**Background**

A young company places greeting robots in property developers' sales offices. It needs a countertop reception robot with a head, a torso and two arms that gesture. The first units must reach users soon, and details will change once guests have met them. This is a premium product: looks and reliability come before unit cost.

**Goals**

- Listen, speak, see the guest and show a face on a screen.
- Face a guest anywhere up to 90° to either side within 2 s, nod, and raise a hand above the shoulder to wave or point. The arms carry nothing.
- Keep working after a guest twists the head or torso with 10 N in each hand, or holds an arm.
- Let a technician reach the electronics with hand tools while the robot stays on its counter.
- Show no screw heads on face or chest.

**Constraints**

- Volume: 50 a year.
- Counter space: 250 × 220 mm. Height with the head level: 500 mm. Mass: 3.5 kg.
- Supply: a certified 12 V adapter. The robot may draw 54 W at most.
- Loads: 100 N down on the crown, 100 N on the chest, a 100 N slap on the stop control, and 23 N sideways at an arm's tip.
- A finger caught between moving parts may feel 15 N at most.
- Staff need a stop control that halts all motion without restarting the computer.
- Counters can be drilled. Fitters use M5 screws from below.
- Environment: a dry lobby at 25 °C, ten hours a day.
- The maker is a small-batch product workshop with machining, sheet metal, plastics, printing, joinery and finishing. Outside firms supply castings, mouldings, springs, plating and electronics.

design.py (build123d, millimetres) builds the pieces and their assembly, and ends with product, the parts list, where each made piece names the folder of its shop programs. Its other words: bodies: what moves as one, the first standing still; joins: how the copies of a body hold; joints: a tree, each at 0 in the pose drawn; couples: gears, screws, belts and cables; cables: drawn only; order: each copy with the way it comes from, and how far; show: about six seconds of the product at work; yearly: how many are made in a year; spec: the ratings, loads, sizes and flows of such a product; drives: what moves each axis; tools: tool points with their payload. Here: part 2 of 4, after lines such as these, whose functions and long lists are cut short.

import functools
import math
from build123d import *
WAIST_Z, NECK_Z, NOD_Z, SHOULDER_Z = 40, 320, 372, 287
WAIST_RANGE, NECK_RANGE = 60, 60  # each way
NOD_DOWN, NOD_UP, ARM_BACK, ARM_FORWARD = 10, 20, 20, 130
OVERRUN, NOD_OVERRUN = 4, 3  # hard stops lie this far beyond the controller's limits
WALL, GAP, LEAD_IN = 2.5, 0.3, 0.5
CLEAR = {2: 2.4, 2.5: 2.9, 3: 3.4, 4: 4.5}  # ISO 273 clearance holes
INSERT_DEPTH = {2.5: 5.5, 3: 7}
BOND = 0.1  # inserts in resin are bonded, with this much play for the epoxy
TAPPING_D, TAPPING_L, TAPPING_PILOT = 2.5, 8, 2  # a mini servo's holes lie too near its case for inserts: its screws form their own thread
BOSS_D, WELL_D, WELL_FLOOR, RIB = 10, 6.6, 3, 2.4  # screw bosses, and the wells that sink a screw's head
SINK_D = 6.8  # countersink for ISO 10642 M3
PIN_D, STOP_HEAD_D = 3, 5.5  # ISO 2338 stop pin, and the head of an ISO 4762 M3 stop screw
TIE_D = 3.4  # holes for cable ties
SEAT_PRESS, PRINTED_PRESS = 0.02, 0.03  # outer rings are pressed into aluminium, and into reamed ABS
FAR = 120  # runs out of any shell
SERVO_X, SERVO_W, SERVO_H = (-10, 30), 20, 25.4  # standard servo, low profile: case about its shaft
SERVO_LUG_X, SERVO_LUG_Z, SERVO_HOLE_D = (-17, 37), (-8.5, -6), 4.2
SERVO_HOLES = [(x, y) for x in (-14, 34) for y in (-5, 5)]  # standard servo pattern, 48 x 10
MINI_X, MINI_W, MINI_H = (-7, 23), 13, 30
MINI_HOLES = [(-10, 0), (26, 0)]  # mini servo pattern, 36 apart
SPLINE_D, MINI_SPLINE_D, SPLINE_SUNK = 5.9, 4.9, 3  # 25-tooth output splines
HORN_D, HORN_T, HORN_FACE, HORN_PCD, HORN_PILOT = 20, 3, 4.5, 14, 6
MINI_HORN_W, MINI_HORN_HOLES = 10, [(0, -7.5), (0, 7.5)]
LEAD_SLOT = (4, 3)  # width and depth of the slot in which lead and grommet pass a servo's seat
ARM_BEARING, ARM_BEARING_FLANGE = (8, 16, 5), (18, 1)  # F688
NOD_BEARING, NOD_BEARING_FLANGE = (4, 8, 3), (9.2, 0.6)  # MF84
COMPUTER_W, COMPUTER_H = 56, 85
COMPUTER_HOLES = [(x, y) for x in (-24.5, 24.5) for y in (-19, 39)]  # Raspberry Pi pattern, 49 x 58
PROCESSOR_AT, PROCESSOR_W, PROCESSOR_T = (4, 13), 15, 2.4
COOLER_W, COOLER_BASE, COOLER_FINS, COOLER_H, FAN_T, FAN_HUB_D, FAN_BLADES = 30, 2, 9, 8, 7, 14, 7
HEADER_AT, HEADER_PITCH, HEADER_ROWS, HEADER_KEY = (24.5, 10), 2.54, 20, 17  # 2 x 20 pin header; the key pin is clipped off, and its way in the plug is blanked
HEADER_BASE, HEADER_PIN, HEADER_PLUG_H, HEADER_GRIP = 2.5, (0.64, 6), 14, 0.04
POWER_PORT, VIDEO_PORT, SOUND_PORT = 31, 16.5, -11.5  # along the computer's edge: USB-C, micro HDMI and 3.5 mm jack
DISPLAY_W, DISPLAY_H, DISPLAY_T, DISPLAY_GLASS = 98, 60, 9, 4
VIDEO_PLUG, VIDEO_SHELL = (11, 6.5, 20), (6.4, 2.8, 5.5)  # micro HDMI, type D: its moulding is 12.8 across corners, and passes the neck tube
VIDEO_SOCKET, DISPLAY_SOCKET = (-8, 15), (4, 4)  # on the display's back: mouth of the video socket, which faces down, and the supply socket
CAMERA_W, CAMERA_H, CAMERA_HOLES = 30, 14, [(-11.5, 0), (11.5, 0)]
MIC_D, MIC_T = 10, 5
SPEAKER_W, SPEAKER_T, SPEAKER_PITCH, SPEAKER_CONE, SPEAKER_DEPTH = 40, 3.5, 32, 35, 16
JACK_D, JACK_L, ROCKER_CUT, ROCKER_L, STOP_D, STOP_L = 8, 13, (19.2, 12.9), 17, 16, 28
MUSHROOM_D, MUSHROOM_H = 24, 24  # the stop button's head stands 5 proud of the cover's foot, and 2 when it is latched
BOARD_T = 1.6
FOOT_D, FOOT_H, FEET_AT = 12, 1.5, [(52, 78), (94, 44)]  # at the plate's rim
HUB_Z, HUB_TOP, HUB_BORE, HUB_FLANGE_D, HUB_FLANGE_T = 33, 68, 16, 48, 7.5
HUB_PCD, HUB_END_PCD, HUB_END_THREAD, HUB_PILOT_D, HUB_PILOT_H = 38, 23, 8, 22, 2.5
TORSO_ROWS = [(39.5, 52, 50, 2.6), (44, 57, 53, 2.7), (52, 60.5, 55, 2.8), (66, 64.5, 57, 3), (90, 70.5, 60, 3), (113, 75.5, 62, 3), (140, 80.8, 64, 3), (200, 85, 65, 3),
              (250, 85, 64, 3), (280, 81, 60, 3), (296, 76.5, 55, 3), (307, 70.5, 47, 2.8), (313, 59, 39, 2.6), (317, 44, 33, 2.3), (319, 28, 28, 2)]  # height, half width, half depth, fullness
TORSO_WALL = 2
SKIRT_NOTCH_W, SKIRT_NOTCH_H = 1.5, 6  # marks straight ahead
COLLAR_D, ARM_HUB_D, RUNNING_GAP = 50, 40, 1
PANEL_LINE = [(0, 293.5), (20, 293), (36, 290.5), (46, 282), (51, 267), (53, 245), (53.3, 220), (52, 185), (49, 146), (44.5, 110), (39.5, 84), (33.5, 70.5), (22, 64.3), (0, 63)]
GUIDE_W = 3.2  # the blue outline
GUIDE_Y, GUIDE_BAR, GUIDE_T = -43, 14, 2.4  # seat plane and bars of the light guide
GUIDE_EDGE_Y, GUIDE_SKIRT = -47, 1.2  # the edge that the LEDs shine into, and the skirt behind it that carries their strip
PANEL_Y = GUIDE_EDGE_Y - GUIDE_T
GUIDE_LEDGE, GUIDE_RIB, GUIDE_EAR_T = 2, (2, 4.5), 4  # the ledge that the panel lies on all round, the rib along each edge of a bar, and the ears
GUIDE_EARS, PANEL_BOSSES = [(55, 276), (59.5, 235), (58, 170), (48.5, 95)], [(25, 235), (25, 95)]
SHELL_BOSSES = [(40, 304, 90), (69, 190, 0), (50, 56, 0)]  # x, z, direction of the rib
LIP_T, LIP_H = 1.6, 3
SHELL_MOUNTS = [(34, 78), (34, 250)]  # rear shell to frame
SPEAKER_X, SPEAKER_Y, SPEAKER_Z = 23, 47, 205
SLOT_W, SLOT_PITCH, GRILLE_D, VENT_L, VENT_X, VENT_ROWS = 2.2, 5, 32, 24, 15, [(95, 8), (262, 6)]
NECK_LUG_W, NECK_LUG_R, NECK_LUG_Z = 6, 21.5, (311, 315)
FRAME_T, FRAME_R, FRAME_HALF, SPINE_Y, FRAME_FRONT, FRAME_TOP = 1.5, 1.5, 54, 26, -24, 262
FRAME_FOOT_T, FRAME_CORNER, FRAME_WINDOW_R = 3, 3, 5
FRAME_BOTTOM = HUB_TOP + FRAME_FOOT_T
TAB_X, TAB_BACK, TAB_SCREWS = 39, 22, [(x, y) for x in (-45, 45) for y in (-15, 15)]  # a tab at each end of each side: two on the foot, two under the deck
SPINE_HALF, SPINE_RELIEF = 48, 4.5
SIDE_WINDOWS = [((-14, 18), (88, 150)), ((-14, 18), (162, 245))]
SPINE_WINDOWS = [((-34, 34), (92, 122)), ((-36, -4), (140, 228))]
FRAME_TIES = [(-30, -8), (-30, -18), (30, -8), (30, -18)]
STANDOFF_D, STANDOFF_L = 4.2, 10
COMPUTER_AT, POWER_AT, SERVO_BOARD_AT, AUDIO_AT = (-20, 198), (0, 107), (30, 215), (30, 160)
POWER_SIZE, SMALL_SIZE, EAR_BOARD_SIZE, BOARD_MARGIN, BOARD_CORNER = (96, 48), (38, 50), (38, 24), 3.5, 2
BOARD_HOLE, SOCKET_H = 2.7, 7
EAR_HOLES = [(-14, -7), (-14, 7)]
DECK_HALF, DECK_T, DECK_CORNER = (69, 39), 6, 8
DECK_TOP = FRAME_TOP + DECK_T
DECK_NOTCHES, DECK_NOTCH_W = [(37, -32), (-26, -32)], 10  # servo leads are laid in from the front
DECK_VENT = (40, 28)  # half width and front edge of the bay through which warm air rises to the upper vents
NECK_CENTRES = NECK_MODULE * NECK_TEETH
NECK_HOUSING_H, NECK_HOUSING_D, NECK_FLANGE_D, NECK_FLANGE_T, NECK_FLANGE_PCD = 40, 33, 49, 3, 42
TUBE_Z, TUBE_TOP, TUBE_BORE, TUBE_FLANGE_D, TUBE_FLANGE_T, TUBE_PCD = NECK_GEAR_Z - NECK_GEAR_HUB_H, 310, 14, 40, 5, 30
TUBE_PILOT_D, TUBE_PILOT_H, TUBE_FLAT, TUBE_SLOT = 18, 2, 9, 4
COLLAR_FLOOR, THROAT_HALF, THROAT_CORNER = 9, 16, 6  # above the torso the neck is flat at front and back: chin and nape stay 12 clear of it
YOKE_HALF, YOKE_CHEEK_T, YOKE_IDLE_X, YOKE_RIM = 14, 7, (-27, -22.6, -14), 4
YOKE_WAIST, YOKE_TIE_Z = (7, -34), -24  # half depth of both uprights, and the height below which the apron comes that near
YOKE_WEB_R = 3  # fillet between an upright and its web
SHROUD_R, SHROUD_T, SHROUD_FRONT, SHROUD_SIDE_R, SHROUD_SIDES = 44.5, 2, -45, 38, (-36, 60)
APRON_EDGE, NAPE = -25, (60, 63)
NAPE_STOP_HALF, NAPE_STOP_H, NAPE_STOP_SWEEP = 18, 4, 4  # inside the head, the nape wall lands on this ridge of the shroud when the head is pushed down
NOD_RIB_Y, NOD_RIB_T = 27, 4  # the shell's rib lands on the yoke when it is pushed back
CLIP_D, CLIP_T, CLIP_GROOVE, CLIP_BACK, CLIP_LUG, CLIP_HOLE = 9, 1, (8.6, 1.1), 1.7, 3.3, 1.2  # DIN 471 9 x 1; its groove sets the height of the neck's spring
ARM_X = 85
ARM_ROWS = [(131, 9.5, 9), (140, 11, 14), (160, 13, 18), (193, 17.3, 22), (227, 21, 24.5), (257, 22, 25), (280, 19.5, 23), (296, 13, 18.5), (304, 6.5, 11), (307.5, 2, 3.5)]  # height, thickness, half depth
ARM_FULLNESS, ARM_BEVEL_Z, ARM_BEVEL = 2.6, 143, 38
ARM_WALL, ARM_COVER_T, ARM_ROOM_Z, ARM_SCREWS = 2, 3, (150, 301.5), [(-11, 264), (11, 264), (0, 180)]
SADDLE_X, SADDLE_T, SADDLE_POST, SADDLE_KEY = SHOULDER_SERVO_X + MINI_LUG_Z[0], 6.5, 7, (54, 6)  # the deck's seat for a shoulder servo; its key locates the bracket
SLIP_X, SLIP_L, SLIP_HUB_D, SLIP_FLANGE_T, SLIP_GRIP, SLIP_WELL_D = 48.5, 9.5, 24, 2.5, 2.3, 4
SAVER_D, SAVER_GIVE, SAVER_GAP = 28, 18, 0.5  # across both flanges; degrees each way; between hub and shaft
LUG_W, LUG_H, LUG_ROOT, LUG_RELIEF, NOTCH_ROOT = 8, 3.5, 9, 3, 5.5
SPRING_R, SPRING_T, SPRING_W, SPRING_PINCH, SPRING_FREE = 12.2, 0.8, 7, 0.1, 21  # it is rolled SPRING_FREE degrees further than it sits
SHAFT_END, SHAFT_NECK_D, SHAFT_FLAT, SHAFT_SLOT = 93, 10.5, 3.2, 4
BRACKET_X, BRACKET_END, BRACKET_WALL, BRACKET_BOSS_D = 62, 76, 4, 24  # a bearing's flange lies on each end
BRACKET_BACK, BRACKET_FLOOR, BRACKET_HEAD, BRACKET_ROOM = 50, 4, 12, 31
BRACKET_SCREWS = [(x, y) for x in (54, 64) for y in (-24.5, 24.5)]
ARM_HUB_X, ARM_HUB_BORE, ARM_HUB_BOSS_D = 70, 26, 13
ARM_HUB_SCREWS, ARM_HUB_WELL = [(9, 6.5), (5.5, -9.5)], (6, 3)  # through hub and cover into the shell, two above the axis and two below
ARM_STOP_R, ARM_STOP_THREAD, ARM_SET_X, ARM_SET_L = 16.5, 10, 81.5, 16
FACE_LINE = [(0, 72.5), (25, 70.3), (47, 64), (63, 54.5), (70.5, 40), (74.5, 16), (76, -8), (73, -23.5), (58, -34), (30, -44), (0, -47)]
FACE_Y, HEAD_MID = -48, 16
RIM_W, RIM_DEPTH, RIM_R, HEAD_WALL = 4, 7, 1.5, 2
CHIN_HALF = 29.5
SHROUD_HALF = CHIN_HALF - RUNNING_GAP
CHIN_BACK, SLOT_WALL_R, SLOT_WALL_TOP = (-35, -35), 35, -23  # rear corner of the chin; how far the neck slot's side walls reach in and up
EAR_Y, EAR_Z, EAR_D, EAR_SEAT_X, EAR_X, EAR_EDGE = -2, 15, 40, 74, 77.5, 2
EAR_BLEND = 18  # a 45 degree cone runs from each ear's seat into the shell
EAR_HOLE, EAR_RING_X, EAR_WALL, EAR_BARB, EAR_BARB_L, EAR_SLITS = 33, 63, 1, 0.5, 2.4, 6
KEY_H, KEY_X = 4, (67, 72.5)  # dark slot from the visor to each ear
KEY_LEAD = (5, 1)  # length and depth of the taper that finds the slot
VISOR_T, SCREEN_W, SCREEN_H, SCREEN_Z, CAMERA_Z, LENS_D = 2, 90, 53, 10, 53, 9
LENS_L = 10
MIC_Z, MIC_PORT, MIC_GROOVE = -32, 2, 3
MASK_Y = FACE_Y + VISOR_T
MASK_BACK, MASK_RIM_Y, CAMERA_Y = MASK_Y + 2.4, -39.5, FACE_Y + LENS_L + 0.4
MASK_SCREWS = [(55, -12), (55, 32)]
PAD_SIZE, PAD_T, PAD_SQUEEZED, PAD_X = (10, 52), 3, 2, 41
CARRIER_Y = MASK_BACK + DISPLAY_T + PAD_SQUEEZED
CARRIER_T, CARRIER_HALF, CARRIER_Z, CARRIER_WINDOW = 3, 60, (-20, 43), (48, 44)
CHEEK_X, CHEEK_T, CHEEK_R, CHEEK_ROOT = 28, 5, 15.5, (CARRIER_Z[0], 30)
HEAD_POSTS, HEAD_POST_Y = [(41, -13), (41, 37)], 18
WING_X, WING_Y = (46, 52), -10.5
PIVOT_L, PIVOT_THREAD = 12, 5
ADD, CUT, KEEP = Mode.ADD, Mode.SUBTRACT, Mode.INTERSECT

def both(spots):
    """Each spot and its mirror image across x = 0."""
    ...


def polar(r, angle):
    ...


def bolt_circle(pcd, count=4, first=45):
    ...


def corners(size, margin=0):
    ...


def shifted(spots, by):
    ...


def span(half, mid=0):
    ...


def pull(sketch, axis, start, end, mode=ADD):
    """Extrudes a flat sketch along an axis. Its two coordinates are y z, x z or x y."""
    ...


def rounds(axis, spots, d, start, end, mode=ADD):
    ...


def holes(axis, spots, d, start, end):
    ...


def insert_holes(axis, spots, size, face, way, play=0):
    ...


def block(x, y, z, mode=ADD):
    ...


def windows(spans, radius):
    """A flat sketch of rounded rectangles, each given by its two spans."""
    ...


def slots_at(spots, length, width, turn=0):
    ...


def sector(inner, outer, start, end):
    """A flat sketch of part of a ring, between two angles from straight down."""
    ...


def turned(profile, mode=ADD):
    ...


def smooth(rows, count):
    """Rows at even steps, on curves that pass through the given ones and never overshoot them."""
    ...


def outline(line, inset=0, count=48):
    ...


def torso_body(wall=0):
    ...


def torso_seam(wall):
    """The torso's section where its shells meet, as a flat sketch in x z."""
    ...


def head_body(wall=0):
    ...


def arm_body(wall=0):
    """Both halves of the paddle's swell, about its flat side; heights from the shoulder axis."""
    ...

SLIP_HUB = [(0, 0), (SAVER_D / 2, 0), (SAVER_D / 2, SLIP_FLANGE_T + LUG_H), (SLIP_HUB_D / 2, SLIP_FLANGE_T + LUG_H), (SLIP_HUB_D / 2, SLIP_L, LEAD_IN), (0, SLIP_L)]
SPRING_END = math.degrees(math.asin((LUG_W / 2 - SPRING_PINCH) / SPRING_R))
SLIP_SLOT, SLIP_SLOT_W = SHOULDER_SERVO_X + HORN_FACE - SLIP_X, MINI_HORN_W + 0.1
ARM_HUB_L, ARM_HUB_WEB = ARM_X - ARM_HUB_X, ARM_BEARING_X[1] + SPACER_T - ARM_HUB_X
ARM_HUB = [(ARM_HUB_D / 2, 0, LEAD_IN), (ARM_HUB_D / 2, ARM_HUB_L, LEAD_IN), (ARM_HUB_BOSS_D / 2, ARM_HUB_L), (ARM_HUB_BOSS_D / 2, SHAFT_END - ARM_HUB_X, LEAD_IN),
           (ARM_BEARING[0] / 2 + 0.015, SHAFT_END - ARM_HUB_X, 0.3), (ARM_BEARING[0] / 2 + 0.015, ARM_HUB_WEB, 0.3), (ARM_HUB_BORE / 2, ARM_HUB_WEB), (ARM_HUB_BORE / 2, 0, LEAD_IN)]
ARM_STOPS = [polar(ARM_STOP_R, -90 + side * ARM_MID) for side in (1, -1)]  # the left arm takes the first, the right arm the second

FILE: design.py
def make_slip_hub():
    with BuildPart() as hub:
        turned(SLIP_HUB)
        with BuildSketch() as seat:  # for the spring, whose ends lie on the lug
            Circle(SAVER_D)
            Circle(SLIP_HUB_D / 2, mode=CUT)
            Rectangle(2 * SAVER_D, LUG_W, align=(Align.MIN, Align.CENTER), mode=CUT)
            with Locations(*[(LUG_ROOT + LUG_W / 2, y) for y in span((LUG_W + LUG_RELIEF) / 2)]):
                SlotOverall(LUG_W, LUG_RELIEF)
        pull(seat.sketch, "z", SLIP_FLANGE_T, SLIP_L, CUT)
        with BuildSketch() as notch:  # the shaft's lug swings in this
            give = math.radians(SAVER_GIVE)
            side = [(x, LUG_W / 2 / math.cos(give) + x * math.tan(give)) for x in (NOTCH_ROOT, SAVER_D)]
            Polygon(*[(x, -y) for x, y in side], *side[::-1], align=None)
            fillet(notch.vertices().group_by(Axis.X)[0], LUG_RELIEF / 2)
        pull(notch.sketch, "z", SLIP_FLANGE_T + LUG_H, SLIP_L, CUT)
        block(span(SLIP_SLOT_W / 2), span(SAVER_D), (0, SLIP_SLOT), CUT)  # straddles the horn
        holes("z", MINI_HORN_HOLES, CLEAR[2], SLIP_SLOT, SLIP_L)
        holes("z", MINI_HORN_HOLES, SLIP_WELL_D, SLIP_SLOT + SLIP_GRIP, SLIP_L)
    return hub.part


def make_saver_spring():
    with BuildPart() as spring:
        pull(sector(SPRING_R, SPRING_R + SPRING_T, 90 + SPRING_END, 450 - SPRING_END), "z", *span(SPRING_W / 2))
    return spring.part


def make_arm_hub():
    with BuildPart() as hub:
        turned(ARM_HUB)
        holes("z", ARM_STOPS, 3, 0, ARM_STOP_THREAD + 1)  # M3
        holes("z", ARM_STOPS, 2.5, 0, ARM_HUB_L)
        holes("z", both(ARM_HUB_SCREWS), CLEAR[3], ARM_HUB_WEB, ARM_HUB_L)
        holes("z", both(ARM_HUB_SCREWS), ARM_HUB_WELL[0], 0, ARM_HUB_WEB + ARM_HUB_WELL[1])
        holes("x", [(0, ARM_SET_X - ARM_HUB_X)], 3, *span(ARM_HUB_D))  # M3 set screws
    return hub.part


# ================================================================ frame, deck and boards
STANDOFFS = (shifted(COMPUTER_HOLES, COMPUTER_AT) + shifted(corners(POWER_SIZE, BOARD_MARGIN), POWER_AT)
             + [spot for at in (SERVO_BOARD_AT, AUDIO_AT) for spot in shifted(corners(SMALL_SIZE, BOARD_MARGIN), at)])


def make_torso_frame():
    """A channel whose deep sides end in tabs; foot and deck close it to a box."""
    back, outer = SPINE_Y + FRAME_T, FRAME_R + FRAME_T
    with BuildPart() as frame:
        with BuildSketch() as tabs:
            for inset, mode in ((0, ADD), (FRAME_T, CUT)):
                with Locations((0, (FRAME_BOTTOM + FRAME_TOP) / 2)):
                    RectangleRounded(2 * (FRAME_HALF - inset), FRAME_TOP - FRAME_BOTTOM - 2 * inset, outer - inset, mode=mode)
            Rectangle(2 * TAB_X, 2 * NOD_Z, mode=CUT)
        pull(tabs.sketch, "y", FRAME_FRONT, TAB_BACK)
        fillet([edge for edge in frame.edges().filter_by(Axis.Z) if abs(edge.center().X) < TAB_X + 1], FRAME_CORNER)
        with BuildSketch() as channel:
            for inset, mode in ((0, ADD), (FRAME_T, CUT)):
                with Locations((0, back - inset)):
                    RectangleRounded(2 * (FRAME_HALF - inset), FAR, outer - inset, align=(Align.CENTER, Align.MAX), mode=mode)
            with Locations((0, TAB_BACK)):
                Rectangle(2 * FAR, FAR, align=(Align.CENTER, Align.MIN), mode=KEEP)
        pull(channel.sketch, "z", FRAME_BOTTOM + SPINE_RELIEF, FRAME_TOP - SPINE_RELIEF)
        block(span(SPINE_HALF), (SPINE_Y, back), (FRAME_BOTTOM + LEAD_IN, FRAME_TOP - LEAD_IN))
        pull(windows(SIDE_WINDOWS, FRAME_WINDOW_R), "x", *span(FRAME_HALF), CUT)
        pull(windows(SPINE_WINDOWS, FRAME_WINDOW_R), "y", SPINE_Y, back, CUT)
        holes("z", TAB_SCREWS, STANDOFF_D, FRAME_BOTTOM, FRAME_TOP)  # clinch nuts
        holes("y", STANDOFFS, STANDOFF_D, SPINE_Y, back)
        holes("y", both(SHELL_MOUNTS), CLEAR[3], SPINE_Y, back)
    return frame.part


def make_frame_foot():
    with BuildPart() as foot:
        pull(windows([(span(FRAME_HALF - FRAME_T), span(-FRAME_FRONT))], FRAME_WINDOW_R), "z", 0, FRAME_FOOT_T)
        holes("z", [(0, 0)], HUB_PILOT_D + 0.2, 0, FRAME_FOOT_T)
        holes("z", bolt_circle(HUB_PCD), CLEAR[4], 0, FRAME_FOOT_T)
        holes("z", TAB_SCREWS, CLEAR[3], 0, FRAME_FOOT_T)
        holes("z", FRAME_TIES, TIE_D, 0, FRAME_FOOT_T)
    return foot.part


BRACKET_SPOTS = both(BRACKET_SCREWS)
NECK_SERVO_SPOTS = shifted(MINI_HOLES, (0, -NECK_CENTRES))


def make_shoulder_deck():
    axis_z = SHOULDER_Z - FRAME_TOP
    with BuildPart() as deck:
        with BuildSketch():
            RectangleRounded(2 * DECK_HALF[0], 2 * DECK_HALF[1], DECK_CORNER / 2)
            Circle((NECK_HOUSING_D + GAP) / 2, mode=CUT)
            with Locations((sum(MINI_X) / 2, -NECK_CENTRES + MINI_W / 2 + GAP)):  # the neck servo slides in from the front
                Rectangle(MINI_X[1] - MINI_X[0] + 2 * GAP, FAR, align=(Align.CENTER, Align.MAX), mode=CUT)
            with Locations(*shifted(DECK_NOTCHES, (0, -DECK_NOTCH_W / 2))):
                SlotCenterToCenter(DECK_NOTCH_W, DECK_NOTCH_W, rotation=90, mode=CUT)
            with Locations(*both([(DECK_HALF[0], 0)])):  # the arms' stop screws swing through these
                RectangleRounded(2 * (DECK_HALF[0] - BRACKET_X - BRACKET_WALL), ARM_HUB_D / 2, 2, mode=CUT)
            add(windows([(span(DECK_VENT[0]), (DECK_VENT[1], FAR))], DECK_CORNER), mode=CUT)
        extrude(amount=DECK_T)
        for side in (-1, 1):  # a saddle for each shoulder servo, which is laid in from above
            saddle = side * (SADDLE_X - SADDLE_T), side * SADDLE_X
            block(saddle, (side * (MINI_X[0] - SADDLE_POST), side * (MINI_X[1] + SADDLE_POST)), (DECK_T, axis_z + MINI_W / 2 - 1.5))
            block(saddle, (side * (MINI_X[0] - GAP), side * (MINI_X[1] + GAP)), (axis_z - MINI_W / 2 - GAP, axis_z + MINI_W), CUT)
            block((saddle[1], side * SADDLE_KEY[0]), span(SADDLE_KEY[1]), (DECK_T, DECK_T + BRACKET_FLOOR - 1))
            holes("x", [(side * y, axis_z) for y, _ in MINI_HOLES], TAPPING_PILOT, *saddle)
        chamfer([edge for edge in deck.edges().filter_by(Axis.Z) if abs(abs(edge.center().X) - SADDLE_KEY[0]) < GAP], 1)
        holes("z", TAB_SCREWS, CLEAR[3], 0, DECK_T)
        holes("z", bolt_circle(NECK_FLANGE_PCD) + BRACKET_SPOTS, 3 + 1, 0, DECK_T)
        holes("z", NECK_SERVO_SPOTS, TAPPING_PILOT, 0, DECK_T)
    return deck.part


def make_shoulder_bracket():
    """About the shoulder axis, which is its x."""
    outer, face, bottom = BRACKET_X + BRACKET_WALL, ARM_HUB_X - LEAD_IN, DECK_TOP - SHOULDER_Z
    with BuildPart() as bracket:
        with BuildSketch() as cheeks:
            Polygon((BRACKET_BACK, bottom), (outer, bottom), (outer, BRACKET_HEAD), (BRACKET_X - BRACKET_WALL, BRACKET_HEAD), (BRACKET_BACK, -BRACKET_WALL), align=None)
        pull(cheeks.sketch, "y", *span(ARM_HUB_D / 2 + LEAD_IN))
        pull(windows([((BRACKET_BACK, face - 1), span(BRACKET_SCREWS[1][1] + BOSS_D / 2))], 3), "z", bottom, bottom + BRACKET_FLOOR)
        rounds("x", [(0, 0)], ARM_HUB_D, BRACKET_X, face)
        block((BRACKET_X, face), span(ARM_HUB_D), (bottom - 2, bottom), CUT)
        holes("x", [(0, 0)], BRACKET_ROOM, BRACKET_BACK, BRACKET_X)  # the servo saver turns in this
        block((BRACKET_BACK, BRACKET_X), span(BRACKET_ROOM / 2), (0, BRACKET_HEAD), CUT)
        block((BRACKET_BACK, SADDLE_KEY[0]), span(SADDLE_KEY[1] + GAP / 2), (bottom, 0), CUT)
        end = (ARM_BACK + ARM_FORWARD) / 2 + OVERRUN
        with BuildSketch() as track:  # the arm's stop screw runs in this
            Polygon((0, 0), *[polar(FAR, -90 + k * (end + 8)) for k in (-1, 0, 1)], align=None)
            Circle(ARM_HUB_D / 2 + 1, mode=KEEP)
            with Locations(*[polar(ARM_STOP_R, -90 + k * end) for k in (-1, 1)]):
                Circle(STOP_HEAD_D / 2)
        pull(track.sketch, "x", outer, face, CUT)
        rounds("x", [(0, 0)], BRACKET_BOSS_D, outer, BRACKET_END)
        holes("x", [(0, 0)], ARM_BEARING[1] - PRINTED_PRESS, BRACKET_X, BRACKET_END)  # seats for two F688 bearings
        holes("z", BRACKET_SCREWS, CLEAR[3], bottom, bottom + BRACKET_FLOOR)
    return bracket.part


def bare_board(size, spots):
    with BuildPart() as board:
        with BuildSketch():
            RectangleRounded(*size, BOARD_CORNER)
        extrude(amount=BOARD_T)
        holes("z", spots, BOARD_HOLE, 0, BOARD_T)
    return board.part


def make_power_board():
    return bare_board(POWER_SIZE, corners(POWER_SIZE, BOARD_MARGIN))


def make_servo_board():
    return bare_board(SMALL_SIZE, corners(SMALL_SIZE, BOARD_MARGIN))


def make_audio_board():
    return bare_board(SMALL_SIZE, corners(SMALL_SIZE, BOARD_MARGIN))


def make_ear_board():
    return bare_board(EAR_BOARD_SIZE, EAR_HOLES)


# ================================================================ torso shells
SHELL_SPOTS = [(x, z) for x, z, _ in both(SHELL_BOSSES)]
SPEAKERS = both([(SPEAKER_X, SPEAKER_Z)])
SPEAKER_SPOTS = [spot for at in SPEAKERS for spot in shifted(corners((SPEAKER_PITCH, SPEAKER_PITCH)), at)]


def shell_bosses(grow=0):
    """The six bosses that join the shells, each tied to the wall by a rib."""
    with BuildSketch() as sketch:
        for x, z, way in both(SHELL_BOSSES):
            with Locations(Location((x, z), way if x > 0 else 180 - way)):
                Circle(BOSS_D / 2 + grow)
                Rectangle(2 * BOSS_D, RIB + 2 * grow, align=(Align.MIN, Align.CENTER))
    return sketch.sketch


def neck_and_shoulder_openings():
    holes("z", [(0, 0)], COLLAR_D + 2 * RUNNING_GAP, SHOULDER_Z, NECK_Z)
    for side in (-1, 1):
        holes("x", [(0, SHOULDER_Z)], ARM_HUB_D + 2 * RUNNING_GAP, side * (BRACKET_X - BOSS_D), side * FAR)

def make_front_shell():
    with BuildPart() as room:
        add(torso_body(TORSO_WALL))
        pull(shell_bosses(), "y", *span(FAR), CUT)
        rounds("y", both(GUIDE_EARS), BOSS_D - 1, GUIDE_Y, -FAR, CUT)
    with BuildSketch() as root:
        add(torso_seam(TORSO_WALL / 2))
        add(torso_seam(TORSO_WALL + GAP + LIP_T), mode=CUT)
    with BuildSketch() as tongue:
        add(torso_seam(TORSO_WALL + GAP))
        add(torso_seam(TORSO_WALL + GAP + LIP_T), mode=CUT)
        add(shell_bosses(2 * GAP), mode=CUT)
    with BuildPart() as lip:
        pull(root.sketch, "y", -LIP_H, 0)
        pull(tongue.sketch, "y", 0, LIP_H)
        block(span(FAR), span(FAR), (0, HUB_TOP), CUT)
        block(span(FAR), span(FAR), (FRAME_TOP, NECK_Z), CUT)
    with BuildPart() as shell:
        add(torso_body())
        add(room.part, mode=CUT)
        split(bisect_by=Plane.XZ, keep=Keep.TOP)
        add(lip.part)
        neck_and_shoulder_openings()
        pull(outline(PANEL_LINE, -0.2, 72), "y", GUIDE_Y + 1, -FAR, CUT)
        pull(slots_at([(0, TORSO_ROWS[0][0])], 2 * SKIRT_NOTCH_H, SKIRT_NOTCH_W, 90), "y", 0, -FAR, CUT)
        insert_holes("y", SHELL_SPOTS, 3, 0, -1, BOND)
        insert_holes("y", both(GUIDE_EARS), 3, GUIDE_Y, -1, BOND)
    return shell.part


def make_rear_shell():
    back = SPINE_Y + FRAME_T
    with BuildPart() as room:
        add(torso_body(TORSO_WALL))
        pull(shell_bosses(), "y", *span(FAR), CUT)
        rounds("y", both(SHELL_MOUNTS), BOSS_D, back, FAR, CUT)
        with BuildSketch() as seats:
            with Locations(*SPEAKER_SPOTS):
                Circle((BOSS_D - 1) / 2)
            with Locations(*SPEAKERS):
                Circle(SPEAKER_W / 2 - LEAD_IN)
                Circle(SPEAKER_CONE / 2, mode=CUT)
        pull(seats.sketch, "y", SPEAKER_Y, FAR, CUT)
        block(span(NECK_LUG_W / 2), (COLLAR_D / 2, COLLAR_D), (NECK_LUG_Z[0], NECK_Z), CUT)
    with BuildSketch() as slots:
        for up in range(-2, 3):
            with Locations(*shifted(SPEAKERS, (0, up * SLOT_PITCH))):
                SlotOverall(round(2 * math.sqrt((GRILLE_D / 2) ** 2 - (up * SLOT_PITCH) ** 2)), SLOT_W)
        with Locations(*both([(VENT_X, z + k * SLOT_PITCH) for z, count in VENT_ROWS for k in range(count)])):
            SlotOverall(VENT_L, SLOT_W)
    with BuildPart() as shell:
        add(torso_body())
        add(room.part, mode=CUT)
        split(bisect_by=Plane.XZ, keep=Keep.BOTTOM)
        neck_and_shoulder_openings()
        block(span(NECK_LUG_W / 2), (NECK_LUG_R, COLLAR_D / 2 + 2), NECK_LUG_Z)  # stop lug of the head turn
        pull(slots.sketch, "y", SPEAKER_Y, FAR, CUT)
        holes("y", SHELL_SPOTS, CLEAR[3], 0, WELL_FLOOR)
        holes("y", SHELL_SPOTS, WELL_D, WELL_FLOOR, FAR)
        holes("y", both(SHELL_MOUNTS), 3 + 1 + BOND, back, back + INSERT_DEPTH[3] + 1)
        insert_holes("y", SPEAKER_SPOTS, 3, SPEAKER_Y, 1, BOND)
    return shell.part


def make_chest_panel():
    with BuildPart() as room:
        add(torso_body(TORSO_WALL))
        rounds("y", both(PANEL_BOSSES), BOSS_D - 1, PANEL_Y, -FAR, CUT)
    with BuildPart() as panel:
        pull(outline(PANEL_LINE, GUIDE_W + 0.2, 72), "y", GUIDE_Y + 1, -FAR)
        add(torso_body(), mode=KEEP)
        add(room.part, mode=CUT)
        insert_holes("y", both(PANEL_BOSSES), 3, PANEL_Y, -1, BOND)
    return panel.part


def make_light_guide():
    """The strip on its skirt shines into the ring's back edge all round, and the ring carries the light out to the chest."""
    with BuildSketch() as ring:
        add(outline(PANEL_LINE, 0, 72))
        add(outline(PANEL_LINE, GUIDE_W, 72), mode=CUT)
    with BuildSketch() as skirt:
        add(outline(PANEL_LINE, -GUIDE_SKIRT, 72))
        add(outline(PANEL_LINE, GUIDE_W / 2, 72), mode=CUT)
    with BuildSketch() as shelf:
        add(outline(PANEL_LINE, GUIDE_W * 3 / 4, 72))
        add(outline(PANEL_LINE, GUIDE_W + GUIDE_LEDGE, 72), mode=CUT)
    with BuildSketch() as bars:
        with Locations(*[(0, z) for _, z in PANEL_BOSSES]):
            Rectangle(2 * FAR, GUIDE_BAR)
        add(outline(PANEL_LINE, GUIDE_W / 4, 72), mode=KEEP)
    with BuildSketch() as ribs:
        with Locations(*[(0, edge) for _, z in PANEL_BOSSES for edge in span((GUIDE_BAR - GUIDE_RIB[0]) / 2, z)]):
            Rectangle(2 * FAR, GUIDE_RIB[0])
        add(outline(PANEL_LINE, GUIDE_W / 2, 72), mode=KEEP)
    with BuildPart() as ledge:
        pull(shelf.sketch, "y", GUIDE_EDGE_Y, -FAR)
        add(torso_body(TORSO_WALL), mode=KEEP)
    with BuildPart() as guide:
        pull(ring.sketch, "y", GUIDE_EDGE_Y, -FAR)
        add(torso_body(), mode=KEEP)
        pull(skirt.sketch, "y", PANEL_Y, GUIDE_Y + GUIDE_EAR_T)
        pull(slots_at(both(shifted(GUIDE_EARS, (-WALL * 2, 0))), 4 * WALL + BOSS_D, BOSS_D), "y", GUIDE_Y, GUIDE_Y + GUIDE_EAR_T)
        pull(outline(PANEL_LINE, 0, 72), "y", GUIDE_EDGE_Y, 0, CUT)
        add(ledge.part)
        pull(bars.sketch, "y", PANEL_Y, GUIDE_EDGE_Y)
        pull(ribs.sketch, "y", PANEL_Y, PANEL_Y - GUIDE_RIB[1])
        holes("y", both(GUIDE_EARS + PANEL_BOSSES), CLEAR[3], PANEL_Y, GUIDE_Y + GUIDE_EAR_T)
    return guide.part


# ================================================================ arms, about the shoulder axis at their flat side
ARM_SPOTS = shifted(ARM_SCREWS, (0, -SHOULDER_Z))


def arm_pocket(inset=0):
    """Outline in y z of the inner cover."""
    rows = [(b - ARM_WALL - 0.6, z - SHOULDER_Z) for z, _, b in smooth(ARM_ROWS[2:-3], 6)]
    low, high = (z - SHOULDER_Z for z in ARM_ROOM_Z)
    return outline([(0, high + 1.5), (9, high - 1), (16, high - 9), *rows[::-1], (9, low + 2), (0, low)], inset)


def make_arm_shell():
    with BuildPart() as room:
        add(arm_body(ARM_WALL))
        pull(arm_pocket(1.2), "x", ARM_COVER_T, FAR, KEEP)
        rounds("x", ARM_SPOTS + both(ARM_HUB_SCREWS), BOSS_D - 1, 0, FAR, CUT)
        pull(slots_at(both(shifted(ARM_HUB_SCREWS[:1], (BOSS_D / 2, 0))), 2 * BOSS_D, BOSS_D), "x", 0, FAR, CUT)  # the upper bosses run into the wall
    with BuildPart() as shell:
        add(arm_body())
        split(bisect_by=Plane.YZ, keep=Keep.TOP)
        split(bisect_by=Plane((0, 0, ARM_BEVEL_Z - SHOULDER_Z), z_dir=(polar(1, ARM_BEVEL)[0], 0, polar(1, ARM_BEVEL)[1])), keep=Keep.TOP)
        pull(arm_pocket(), "x", 0, ARM_COVER_T, CUT)
        add(room.part, mode=CUT)
        holes("x", [(0, 0)], ARM_HUB_BOSS_D + 2 * GAP, 0, SHAFT_END - ARM_X + LEAD_IN)
        insert_holes("x", ARM_SPOTS + both(ARM_HUB_SCREWS), 3, ARM_COVER_T, 1, BOND)
    return shell.part


def make_arm_cover():
    with BuildPart() as cover:
        pull(arm_pocket(0.2), "x", 0, ARM_COVER_T)
        holes("x", [(0, 0)], ARM_HUB_BOSS_D + 0.2, 0, ARM_COVER_T)
        holes("x", both(ARM_HUB_SCREWS), CLEAR[3], 0, ARM_COVER_T)
        with Locations(*[Location((0, y, z), (0, -90, 0)) for y, z in ARM_SPOTS]):
            CounterSinkHole(CLEAR[3] / 2, SINK_D / 2, depth=ARM_COVER_T, counter_sink_angle=90)
    return cover.part


# ================================================================ neck yoke and head, about the nod axis
NOD_SERVO_X = CHEEK_X - HORN_FACE
NOD_LUG_X = NOD_SERVO_X + SERVO_LUG_Z[0]
CAMERA_SPOTS = shifted(CAMERA_HOLES, (0, CAMERA_Z))
EAR_BOARD_SPOTS = shifted(EAR_HOLES, (EAR_Y, EAR_Z))


def nodded(y, z, up):
    """A place on the neck, as the head finds it when it looks up by that angle."""
    return polar(math.hypot(y, z), math.degrees(math.atan2(z, y)) + up)


def make_neck_yoke():
    bottom, bowl, stop = TUBE_TOP - NOD_Z, SHROUD_R - SHROUD_T, NAPE[1] + NOD_DOWN + NOD_OVERRUN
    floor, (boss_x, outer_x, inner_x), (waist, waist_z) = bottom + COLLAR_FLOOR, YOKE_IDLE_X, YOKE_WAIST
    notch = NECK_RANGE + OVERRUN + math.degrees(math.asin(NECK_LUG_W / 2 / NECK_LUG_R))
    with BuildPart() as yoke:
        turned([(COLLAR_D / 2, bottom), (COLLAR_D / 2, floor), (TUBE_BORE / 2, floor, LEAD_IN),
                (TUBE_BORE / 2, bottom + TUBE_PILOT_H + GAP), (TUBE_PILOT_D / 2 + 0.1, bottom + TUBE_PILOT_H + GAP), (TUBE_PILOT_D / 2 + 0.1, bottom, LEAD_IN)])
        with BuildSketch() as throat:
            Circle(COLLAR_D / 2)
            Rectangle(FAR, 2 * THROAT_HALF, mode=KEEP)
            fillet([corner for corner in throat.vertices() if abs(corner.Y) > THROAT_HALF / 2], THROAT_CORNER)
        pull(throat.sketch, "z", floor, waist_z)
        pull(sector(SHROUD_SIDE_R, SHROUD_R, SHROUD_FRONT, stop + NAPE_STOP_SWEEP), "x", *span(SHROUD_HALF))
        holes("x", [(0, 0)], 2 * bowl, *span(SHROUD_HALF))
        for side in (-1, 1):
            pull(sector(SHROUD_SIDE_R, bowl + SHROUD_T / 2, *SHROUD_SIDES), "x", side * (SHROUD_HALF - SHROUD_T), side * SHROUD_HALF)
        pull(sector(bowl + SHROUD_T / 2, SHROUD_R + NAPE_STOP_H, stop, stop + NAPE_STOP_SWEEP), "x", *span(NAPE_STOP_HALF))
        pull(windows([((inner_x, NOD_LUG_X - YOKE_CHEEK_T), span(THROAT_HALF - WALL))], 3), "z", floor, 0, CUT)  # the leads rise through this
        with BuildSketch() as track:  # the rear shell's lug runs in this
            Polygon((0, 0), *[polar(COLLAR_D, 90 + k * notch) for k in (-1, 0, 1)], align=None)
            Circle(NECK_LUG_R - 1, mode=CUT)
        pull(track.sketch, "z", bottom, NECK_LUG_Z[1] + 0.7 - NOD_Z, CUT)
        with BuildSketch() as web:  # from each upright to the shroud's end, behind the stop ridge
            Polygon((0, floor), (FAR, floor), polar(bowl, stop + NAPE_STOP_SWEEP - 90), (waist, waist_z), align=None)
            Circle(bowl + SHROUD_T / 2, mode=KEEP)
        with BuildSketch() as cheek:
            front, rear, high = SERVO_LUG_X[0] - 2, SERVO_LUG_X[1] + 2, SERVO_W / 2 + YOKE_RIM
            Polygon((-waist, floor), (YOKE_HALF, floor), (YOKE_HALF, waist_z - 2), (rear, -high + 3), (rear, high), (front, high), (front, -high), (-waist, waist_z), align=None)
            fillet(cheek.vertices().group_by(Axis.Y)[-1], 4)
            add(web.sketch)
            fillet(cheek.vertices().sort_by_distance((rear, -high))[0], YOKE_WEB_R / 2)
            with Locations((sum(SERVO_X) / 2, 0)):
                Rectangle(SERVO_X[1] - SERVO_X[0] + 2 * GAP, SERVO_W + 2 * GAP, mode=CUT)
            with Locations((SERVO_X[0], 0)):
                SlotOverall(2 * LEAD_SLOT[1], LEAD_SLOT[0], mode=CUT)
        pull(cheek.sketch, "x", NOD_LUG_X - YOKE_CHEEK_T, NOD_LUG_X)
        with BuildSketch() as idle:
            Circle(YOKE_HALF - YOKE_RIM)
            Polygon((YOKE_RIM - YOKE_HALF, 0), (-waist, waist_z), (-waist, floor), (waist, floor), (waist, waist_z), (YOKE_HALF - YOKE_RIM, 0), align=None)
            add(web.sketch)
            fillet(idle.vertices().sort_by_distance(YOKE_WAIST)[0], YOKE_WEB_R)
        pull(idle.sketch, "x", outer_x, inner_x)
        rounds("x", [(0, 0)], BOSS_D + 2, boss_x, inner_x)
        holes("x", [(0, YOKE_TIE_Z)], TIE_D, outer_x, inner_x)
        insert_holes("z", bolt_circle(TUBE_PCD), 3, bottom, 1)
        insert_holes("x", SERVO_HOLES, 3, NOD_LUG_X, -1)
        holes("x", [(0, 0)], NOD_BEARING[0], boss_x, inner_x)  # bears the pivot screw's shoulder, and takes its insert from the inner side
    return yoke.part


def make_head_carrier():
    back = CARRIER_Y + CARRIER_T
    with BuildPart() as carrier:
        with BuildSketch() as plate:
            with Locations((0, sum(CARRIER_Z) / 2)):
                RectangleRounded(2 * CARRIER_HALF, CARRIER_Z[1] - CARRIER_Z[0], 8)
                RectangleRounded(*CARRIER_WINDOW, 5, mode=CUT)
        pull(plate.sketch, "y", CARRIER_Y, back)
        with BuildSketch() as cheek:
            Circle(CHEEK_R)
            Polygon((back, CHEEK_ROOT[0]), (0, -CHEEK_R), polar(CHEEK_R, 65), (back, CHEEK_ROOT[1]), align=None)
        for side in (-1, 1):
            pull(cheek.sketch, "x", side * CHEEK_X, side * (CHEEK_X + CHEEK_T))
            block([side * x for x in WING_X], (back, WING_Y), span(EAR_BOARD_SIZE[1] / 2, EAR_Z))
            holes("x", EAR_BOARD_SPOTS, 2.5 + 1, *[side * x for x in WING_X])
        with BuildSketch() as apron:
            outer = SHROUD_R - SHROUD_T - RUNNING_GAP
            with Locations((CARRIER_Y, CARRIER_Z[0])):
                Rectangle(CARRIER_T, FAR, align=(Align.MIN, Align.MAX))
            add(sector(outer - SHROUD_T, FAR, -90, APRON_EDGE))
            Circle(outer, mode=KEEP)
            with Locations((CARRIER_Y, 0)):
                Rectangle(FAR, FAR, align=(Align.MIN, Align.MAX), mode=KEEP)
        pull(apron.sketch, "x", *span(SHROUD_HALF - SHROUD_T - RUNNING_GAP))
        rounds("y", both(HEAD_POSTS), BOSS_D, back, HEAD_POST_Y)
        insert_holes("y", both(HEAD_POSTS), 3, HEAD_POST_Y, -1)
        holes("y", both(MASK_SCREWS), CLEAR[3], CARRIER_Y, back)
        holes("x", bolt_circle(HORN_PCD), CLEAR[3], CHEEK_X, CHEEK_X + CHEEK_T)
        holes("x", [(0, 0)], HORN_PILOT, CHEEK_X, CHEEK_X + CHEEK_T)
        holes("x", [(0, 0)], NOD_BEARING[1] - PRINTED_PRESS, -CHEEK_X, -CHEEK_X - CHEEK_T)  # seat for an MF84 bearing
    return carrier.part


def visor_face():
    """The visor's outline, a gap inside the opening of the head's rim."""
    return outline(FACE_LINE, RIM_W + GAP)


def make_visor():
    """One smoked pane over the screen, with the camera's lens let in; the black face frame behind it is the mask."""
    with BuildPart() as visor:
        pull(visor_face(), "z", 0, VISOR_T)
        holes("z", [(0, MIC_Z)], MIC_PORT, 0, VISOR_T)
        holes("z", [(0, CAMERA_Z)], LENS_D + 1, 0, VISOR_T)
    return visor.part


def make_face_frame():
    with BuildSketch() as profile:
        low, high = FACE_LINE[-1][1] + RIM_W, SCREEN_Z - DISPLAY_H / 2
        Polygon((MASK_BACK, low), (MASK_RIM_Y - 1, low), CHIN_BACK, (CHIN_BACK[0], high), (MASK_BACK, high), align=None)
        Circle(SHROUD_R + RUNNING_GAP, mode=CUT)
    with BuildPart() as chin:  # fills the neck slot from the visor to the shroud
        pull(profile.sketch, "x", *span(CHIN_HALF - LEAD_IN))
        pull(outline(FACE_LINE, RIM_W + GAP + 1), "y", MASK_Y, 0, KEEP)
    with BuildPart() as frame:
        pull(visor_face(), "y", MASK_Y, MASK_RIM_Y)
        pull(outline(FACE_LINE, RIM_W + GAP + 2), "y", MASK_BACK, MASK_RIM_Y, CUT)
        with BuildSketch() as key:  # fills the slot beside an ear
            tip, half = EAR_Y - EAR_D / 2 - 1, (KEY_H - GAP) / 2
            flank = [(MASK_Y, half), (tip - KEY_LEAD[0], half), (tip, half - KEY_LEAD[1])]
            Polygon(*[(y, EAR_Z - z) for y, z in flank], *[(y, EAR_Z + z) for y, z in flank[::-1]], align=None)
        for side in (-1, 1):
            pull(key.sketch, "x", *[side * x for x in KEY_X])
        with BuildSketch() as cradle:
            with Locations((0, SCREEN_Z)):
                Rectangle(DISPLAY_W + 2 * (GAP + 1.6), DISPLAY_H + 2 * (GAP + 1.6))
        pull(cradle.sketch, "y", MASK_BACK, MASK_BACK + DISPLAY_GLASS)
        rounds("y", both(MASK_SCREWS), BOSS_D - 1, MASK_BACK, CARRIER_Y)
        rounds("y", CAMERA_SPOTS, BOSS_D - 3, MASK_BACK, CAMERA_Y)
        add(chin.part)
        holes("y", [(0, MIC_Z)], MIC_D + LEAD_IN, MASK_BACK + MIC_T - 1, CARRIER_Y)
        block((0, CHIN_HALF), (MASK_BACK + 1, CARRIER_Y), span(MIC_GROOVE / 2, MIC_Z), CUT)  # for the microphone's lead
        block(span(DISPLAY_W / 2 + GAP), (MASK_BACK, CARRIER_Y), span(DISPLAY_H / 2 + GAP, SCREEN_Z), CUT)
        block(span(SCREEN_W / 2), (MASK_Y, MASK_BACK), span(SCREEN_H / 2, SCREEN_Z), CUT)
        holes("y", [(0, CAMERA_Z)], LENS_D + 0.4, MASK_Y, MASK_BACK)
        holes("y", [(0, MIC_Z)], MIC_D - 0.4, MASK_BACK, CARRIER_Y)  # grips the rubber boot
        holes("y", [(0, MIC_Z)], MIC_PORT + 1, MASK_Y, MASK_BACK)
        insert_holes("y", both(MASK_SCREWS), 3, CARRIER_Y, -1)
        insert_holes("y", CAMERA_SPOTS, 2.5, CAMERA_Y, -1)
    return frame.part


def make_foam_pad():
    with BuildPart() as pad:
        with BuildSketch():
            RectangleRounded(*PAD_SIZE, 2)
        extrude(amount=PAD_T)
    return pad.part


def make_head_shell():
    with BuildPart() as room:
        add(head_body(HEAD_WALL))
        split(bisect_by=Plane.XZ.offset(-FACE_Y - RIM_DEPTH), keep=Keep.BOTTOM)
        rounds("y", both(HEAD_POSTS), BOSS_D + 1, HEAD_POST_Y, FAR, CUT)
        with BuildSketch() as rib:
            toe, tail = (nodded(y, SERVO_W / 2 + YOKE_RIM, NOD_UP + NOD_OVERRUN) for y in (NOD_RIB_Y, FAR))
            Polygon(toe, tail, (toe[0], FAR), align=None)
        pull(rib.sketch, "x", *span(NOD_RIB_T / 2, NOD_LUG_X - YOKE_CHEEK_T / 2), CUT)
        with BuildSketch() as lining:  # leaves the neck slot its side walls and its nape wall
            add(sector(SLOT_WALL_R, FAR, -90, NAPE[1]))
            with Locations((0, SLOT_WALL_TOP)):
                Rectangle(2 * FAR, FAR, align=(Align.CENTER, Align.MIN), mode=CUT)
            with Locations((MASK_RIM_Y + LEAD_IN, 0)):
                Rectangle(FAR, 2 * FAR, align=(Align.MAX, Align.CENTER), mode=CUT)
            add(sector(SHROUD_R - SHROUD_T, FAR, 0, NAPE[1]))
        pull(lining.sketch, "x", *span(CHIN_HALF + HEAD_WALL), CUT)
    with BuildSketch() as neck_slot:
        add(sector(SLOT_WALL_R, FAR, -NAPE[0], NAPE[0]))
        add(sector(SLOT_WALL_R - 1, SHROUD_R + RUNNING_GAP, -NAPE[0], 90))
    with BuildPart() as shell:
        add(head_body())
        fillet(shell.edges().sort_by(Axis.Y)[0], RIM_R)
        with Locations(*[Location((side * (EAR_SEAT_X - LEAD_IN), EAR_Y, EAR_Z), (0, side * 90, 0)) for side in (-1, 1)]):
            Cone(EAR_D / 2 + EAR_BLEND, EAR_D / 2, EAR_BLEND, align=(Align.CENTER, Align.CENTER, Align.MAX))
        add(room.part, mode=CUT)
        pull(outline(FACE_LINE, RIM_W), "y", FACE_Y, FACE_Y + RIM_DEPTH + 1, CUT)
        pull(neck_slot.sketch, "x", *span(CHIN_HALF), CUT)
        block(span(FAR), (FACE_Y - 1, EAR_Y - EAR_D / 2 + 1), span(KEY_H / 2, EAR_Z), CUT)
        for side in (-1, 1):
            rounds("x", [(EAR_Y, EAR_Z)], EAR_D, side * EAR_RING_X, side * EAR_SEAT_X)
        holes("x", [(EAR_Y, EAR_Z)], EAR_HOLE, *span(FAR))
        holes("y", both(HEAD_POSTS), CLEAR[3], HEAD_POST_Y, HEAD_POST_Y + WELL_FLOOR)
        holes("y", both(HEAD_POSTS), WELL_D, HEAD_POST_Y + WELL_FLOOR, FAR)
    return shell.part


def make_ear_cap():
    """z = 0 lies on the head's ear seat; six fingers snap behind it."""
    high, neck, deep = EAR_X - EAR_SEAT_X, EAR_HOLE / 2 - 0.1, EAR_RING_X - EAR_SEAT_X - 0.1
    with BuildPart() as cap:
        turned([(neck - EAR_WALL, high - 1.6), (neck - EAR_WALL, deep - EAR_BARB_L), (neck - 0.3, deep - EAR_BARB_L), (EAR_HOLE / 2 + EAR_BARB, deep - 0.5), (EAR_HOLE / 2 + EAR_BARB, deep - 0.3),
                (neck, deep + 0.1), (neck, 0), (EAR_D / 2, 0), (EAR_D / 2, high), (0, high), (0, high - 1.6)])
        fillet(cap.edges().filter_by(GeomType.CIRCLE).sort_by(Axis.Z)[-1], EAR_EDGE)
        with BuildSketch() as slits:
            with PolarLocations(neck, EAR_SLITS):
                Rectangle(EAR_HOLE / 4, EAR_HOLE / 4)
        pull(slits.sketch, "z", deep - EAR_BARB_L, 0, CUT)
    return cap.part


# ================================================================ bought parts, to their catalogue sizes
def hex_socket(across, top, depth):
    with BuildSketch() as socket:
        RegularPolygon(across / 2, 6, major_radius=False)
    pull(socket.sketch, "z", top - depth, top, CUT)


def shank(d, length):
    return [(0, -length), (0.38 * d, -length), (d / 2, 0.12 * d - length)]


def button_screw(d, length):
    head, high, key = {2.5: (4.7, 1.4, 1.5), 3: (5.7, 1.65, 2), 4: (7.6, 2.2, 2.5)}[d]
    with BuildPart() as screw:
        turned(shank(d, length) + [(d / 2, 0), (head / 2, 0), (head / 2, 0.15 * high), (0.43 * head, 0.5 * high), (0.27 * head, high), (0, high)])
        hex_socket(key, high, 0.6 * high)
    return screw.part


def cap_screw(d, length):
    head, key = {2: (3.8, 1.5), 3: (STOP_HEAD_D, 2.5)}[d]
    with BuildPart() as screw:
        turned(shank(d, length) + [(d / 2, 0), (head / 2, 0), (head / 2, d, 0.15), (0, d)])
        hex_socket(key, d, d / 2)
    return screw.part


def countersunk_screw(length):
    with BuildPart() as screw:
        turned(shank(3, length) + [(1.5, -1.86), (3.36, 0), (0, 0)])
        hex_socket(2, 0, 1.1)
    return screw.part


def set_screw(length):
    with BuildPart() as screw:
        turned(shank(3, length) + [(1.5, 0), (0, 0)])
        hex_socket(1.5, 0, 2)
    return screw.part


def ring(bore, outside, start, end, *edge):
    with BuildPart() as part:
        turned([(bore / 2, start, *edge), (outside / 2, start, *edge), (outside / 2, end, *edge), (bore / 2, end, *edge)])
    return part.part


def nut(bore, across, high):
    with BuildPart() as part:
        with BuildSketch():
            RegularPolygon(across / 2, 6, major_radius=False)
        extrude(amount=high)
        holes("z", [(0, 0)], bore, 0, high)
    return part.part


def make_tapping_screw():
    with BuildPart() as screw:
        turned([(0, -TAPPING_L), (0.25, -TAPPING_L), (TAPPING_D / 2, 2 - TAPPING_L), (TAPPING_D / 2, 0), (2.4, 0), (2.4, 1.2), (1.65, 2.07), (0, 2.07)])
        for x, y in ((1.2, 0.3), (0.3, 1.2)):
            block(span(x), span(y), (1, 2.07), CUT)
    return screw.part


def dowel(length):
    with BuildPart() as pin:
        turned([(0, 0), (PIN_D / 2, 0, 0.3), (PIN_D / 2, length, 0.3), (0, length)])
    return pin.part


def disc_spring(size, height):
    """As fitted: its rim lies on z = 0, and the edge of its bore is held down to that height."""
    bore, outside, t = size
    with BuildPart() as spring:
        turned([(outside / 2, 0), (outside / 2, t), (bore / 2, height), (bore / 2, height - t)])
    return spring.part


def make_circlip():
    eyes = both([(CLIP_LUG / 2 + GAP, (CLIP_GROOVE[0] + CLIP_LUG) / 2 - LEAD_IN)])
    with BuildPart() as clip:
        with BuildSketch():
            with Locations((0, -GAP)):
                Circle(CLIP_GROOVE[0] / 2 + CLIP_BACK - GAP)
            with Locations(*eyes):
                Circle(CLIP_LUG / 2)
                Circle(CLIP_HOLE / 2, mode=CUT)
            Circle(CLIP_GROOVE[0] / 2, mode=CUT)
            Rectangle(CLIP_HOLE, CLIP_D, align=(Align.CENTER, Align.MIN), mode=CUT)
        extrude(amount=CLIP_T)
    return clip.part


def make_clinch_nut():
    with BuildPart() as part:
        turned([(1.5, -0.9), (STANDOFF_D / 2, -0.9), (STANDOFF_D / 2, 0), (3.15, 0), (3.15, 1.5), (1.5, 1.5)])
    return part.part


def make_foot():
    with BuildPart() as foot:
        turned([(0, -FOOT_H), (FOOT_D / 2 - 1, -FOOT_H), (FOOT_D / 2, 0), (0, 0)])
    return foot.part


def make_pivot_screw():
    with BuildPart() as screw:
        turned(shank(3, PIVOT_L + PIVOT_THREAD) + [(1.5, -PIVOT_L), (NOD_BEARING[0] / 2 - 0.01, -PIVOT_L), (NOD_BEARING[0] / 2 - 0.01, 0), (3.5, 0), (3.5, 3, 0.3), (0, 3)])
        hex_socket(2, 3, 1.5)
    return screw.part


def race(bearing):
    return bearing[0] + (bearing[1] - bearing[0]) / 3


def inner_ring(bearing):
    return ring(bearing[0], race(bearing), 0, bearing[2], 0.2)


def outer_ring(bearing, flange=None):
    """With its shields and balls"""
    with BuildPart() as part:
        add(ring(race(bearing) + 0.1, bearing[1], GAP, bearing[2] - GAP))
        add(ring(bearing[1] - (bearing[1] - bearing[0]) / 3, bearing[1], 0, bearing[2], 0.2))
        if flange:
            add(ring(bearing[1] - 0.5, flange[0], bearing[2] - flange[1], bearing[2]))
    return part.part


def servo_case(ends, width, height, lug_x, lug_z, spots, hole, spline):
    """The face that the spline stands on is z = 0."""
    with BuildPart() as case:
        block(ends, span(width / 2), (-height, 0))
        fillet(case.edges().filter_by(Axis.Z), 1.5)
        block(lug_x, span(width / 2 - 0.5), lug_z)
        holes("z", spots, hole, *lug_z)
        holes("z", [(0, 0)], spline + 0.1, -SPLINE_SUNK, 0)
    return case.part


def servo_horn(spline, width, spots, thread):
    with BuildPart() as horn:
        turned([(0, -SPLINE_SUNK), (spline / 2, -SPLINE_SUNK), (spline / 2, HORN_FACE - HORN_T), (HORN_D / 2, HORN_FACE - HORN_T), (HORN_D / 2, HORN_FACE),
                (HORN_PILOT / 2, HORN_FACE), (HORN_PILOT / 2, HORN_FACE - HORN_T / 2), (0, HORN_FACE - HORN_T / 2)])
        block(span(width / 2), span(HORN_D), span(HORN_D), KEEP)
        holes("z", spots, thread, HORN_FACE - HORN_T, HORN_FACE)
    return horn.part


def make_jack():
    with BuildPart() as jack:
        turned([(0, -JACK_L), (3.25, -JACK_L), (3.25, -8), (JACK_D / 2, -8), (JACK_D / 2, 0), (5, 0), (5, 2), (2.8, 2), (2.8, -7), (1, -7), (1, 1), (0, 1)])  # takes a 5.5 x 2.1 barrel plug
    return jack.part

def make_rocker_switch():
    with BuildPart() as switch:
        block(span(9.5), span(6.35), (-11, 0))
        block(span(3.9), span(2.4), (-ROCKER_L, -11))
        block(span(10.5), span(7.5), (0, 2))
        with BuildSketch() as rocker:
            Polygon((-8.3, 2), (8.3, 2), (8.3, 5), (0, 3.2), (-8.3, 3), align=None)
        pull(rocker.sketch, "y", *span(5))
    return switch.part


def make_stop_button():
    with BuildPart() as button:
        skirt = MUSHROOM_H - 10
        turned([(0, -STOP_L), (5.5, -STOP_L), (5.5, -20), (7.5, -20), (7.5, -12), (STOP_D / 2, -12), (STOP_D / 2, 0), (9, 0), (9, skirt - 4, 1), (6.5, skirt - 4), (6.5, skirt),
                (MUSHROOM_D / 2, skirt), (MUSHROOM_D / 2, MUSHROOM_H), (0, MUSHROOM_H)])
        fillet(button.edges().filter_by(GeomType.CIRCLE).sort_by(Axis.Z)[-1], 4)
    return button.part


def header_ways(grip=0):
    """A flat sketch of the header's pins, without the key pin."""
    with BuildSketch() as ways:
        with Locations(*[((k % 2 - 0.5) * HEADER_PITCH, ((HEADER_ROWS - 1) / 2 - k // 2) * HEADER_PITCH) for k in range(2 * HEADER_ROWS) if k + 1 != HEADER_KEY]):
            Rectangle(HEADER_PIN[0] - grip, HEADER_PIN[0] - grip)
    return ways.sketch


def make_computer():
    edge, end = COMPUTER_W / 2, -COMPUTER_H / 2
    with BuildPart() as computer:
        add(bare_board((COMPUTER_W, COMPUTER_H), COMPUTER_HOLES))
        for x, wide, high in ((-19, 14, 16), (-1, 14, 16), (17.5, 16, 13.5)):  # USB and network sockets
            block(span(wide / 2, x), (end - 2, end + 17), (BOARD_T, BOARD_T + high))
        for y, wide, high in ((POWER_PORT, 9, 3.2), (VIDEO_PORT, 7, 3), (3, 7, 3), (SOUND_PORT, 7, 6)):  # power, video and sound
            block((-edge - 1, -edge + 7), span(wide / 2, y), (BOARD_T, BOARD_T + high))
        block(span(HEADER_PITCH, HEADER_AT[0]), span(HEADER_ROWS * HEADER_PITCH / 2, HEADER_AT[1]), (BOARD_T, BOARD_T + HEADER_BASE))
        pull(Pos(*HEADER_AT) * header_ways(), "z", BOARD_T + HEADER_BASE, BOARD_T + HEADER_BASE + HEADER_PIN[1])
        block(*[span(PROCESSOR_W / 2, mid) for mid in PROCESSOR_AT], (BOARD_T, BOARD_T + PROCESSOR_T))
    return computer.part


def make_header_plug():
    """One housing for the serial, mute and fan leads; its blanked way lets it on in one place and one way round."""
    with BuildPart() as plug:
        block(span(HEADER_PITCH), span(HEADER_ROWS * HEADER_PITCH / 2), (0, HEADER_PLUG_H))
        pull(header_ways(HEADER_GRIP), "z", 0, HEADER_PIN[1] + LEAD_IN, CUT)  # its spring contacts grip the pins
    return plug.part


def make_heat_sink():
    with BuildPart() as sink:
        block(span(COOLER_W / 2), span(COOLER_W / 2), (0, COOLER_BASE))
        with GridLocations((COOLER_W - 1) / (COOLER_FINS - 1), 0, COOLER_FINS, 1):
            Box(1, COOLER_W, COOLER_H, align=(Align.CENTER, Align.CENTER, Align.MIN))
    return sink.part


def make_fan():
    """Frame, guard and rotor as one piece"""
    with BuildPart() as fan:
        pull(windows([(span(COOLER_W / 2), span(COOLER_W / 2))], 3), "z", 0, FAN_T)
        holes("z", [(0, 0)], COOLER_W - 2, 0, FAN_T)
        with BuildSketch() as guard:
            Circle((COOLER_W + FAN_HUB_D) / 4)
            Circle((COOLER_W + FAN_HUB_D) / 4 - 1, mode=CUT)
            with PolarLocations(0, 2, 45, 180):
                Rectangle(COOLER_W, 2)
        pull(guard.sketch, "z", FAN_T - 1, FAN_T)
        rounds("z", [(0, 0)], FAN_HUB_D, LEAD_IN, FAN_T)
        with Locations((0, 0, (FAN_T - 1) / 2)), PolarLocations(FAN_HUB_D * 2 / 3, FAN_BLADES):
            Box(7.5, 5, 0.8, rotation=(40, 0, 0))
    return fan.part


def make_display():
    """Its glass is z = 0."""
    with BuildPart() as display:
        block(span(DISPLAY_W / 2), span(DISPLAY_H / 2), (-DISPLAY_T, 0))
        (x, y), (wide, thick, deep), level = VIDEO_SOCKET, VIDEO_SHELL, -DISPLAY_T - VIDEO_PLUG[1] / 2 - LEAD_IN
        block(span(wide / 2 + 1, x), (y, y + deep + 1), (level - thick / 2 - 1, -DISPLAY_T))
        block(span(wide / 2, x), (y, y + deep), span(thick / 2 - 0.02, level), CUT)  # its spring fingers grip the plug
        block(span(3, DISPLAY_SOCKET[0]), span(2.5, DISPLAY_SOCKET[1]), (-DISPLAY_T - SOCKET_H, -DISPLAY_T))
    return display.part


def make_video_plug():
    """The display's end of the video lead; z = 0 is the socket's mouth."""
    with BuildPart() as plug:
        pull(windows([(span(VIDEO_PLUG[0] / 2), span(VIDEO_PLUG[1] / 2))], 1.5), "z", -VIDEO_PLUG[2], 0)
        block(span(VIDEO_SHELL[0] / 2), span(VIDEO_SHELL[1] / 2), (0, VIDEO_SHELL[2]))
    return plug.part


def make_camera():
    with BuildPart() as camera:
        block(span(CAMERA_W / 2), span(CAMERA_H / 2), (-BOARD_T, 0))
        block(span(6), span(6), (0, 4.5))
        block(span(7), span(2.5), (-BOARD_T - 3, -BOARD_T))  # sockets
        rounds("z", [(0, 0)], LENS_D, 0, LENS_L)
        holes("z", [(0, 0)], LENS_D / 3, LENS_L - 0.5, LENS_L)
        holes("z", CAMERA_HOLES, BOARD_HOLE, -BOARD_T, 0)
    return camera.part
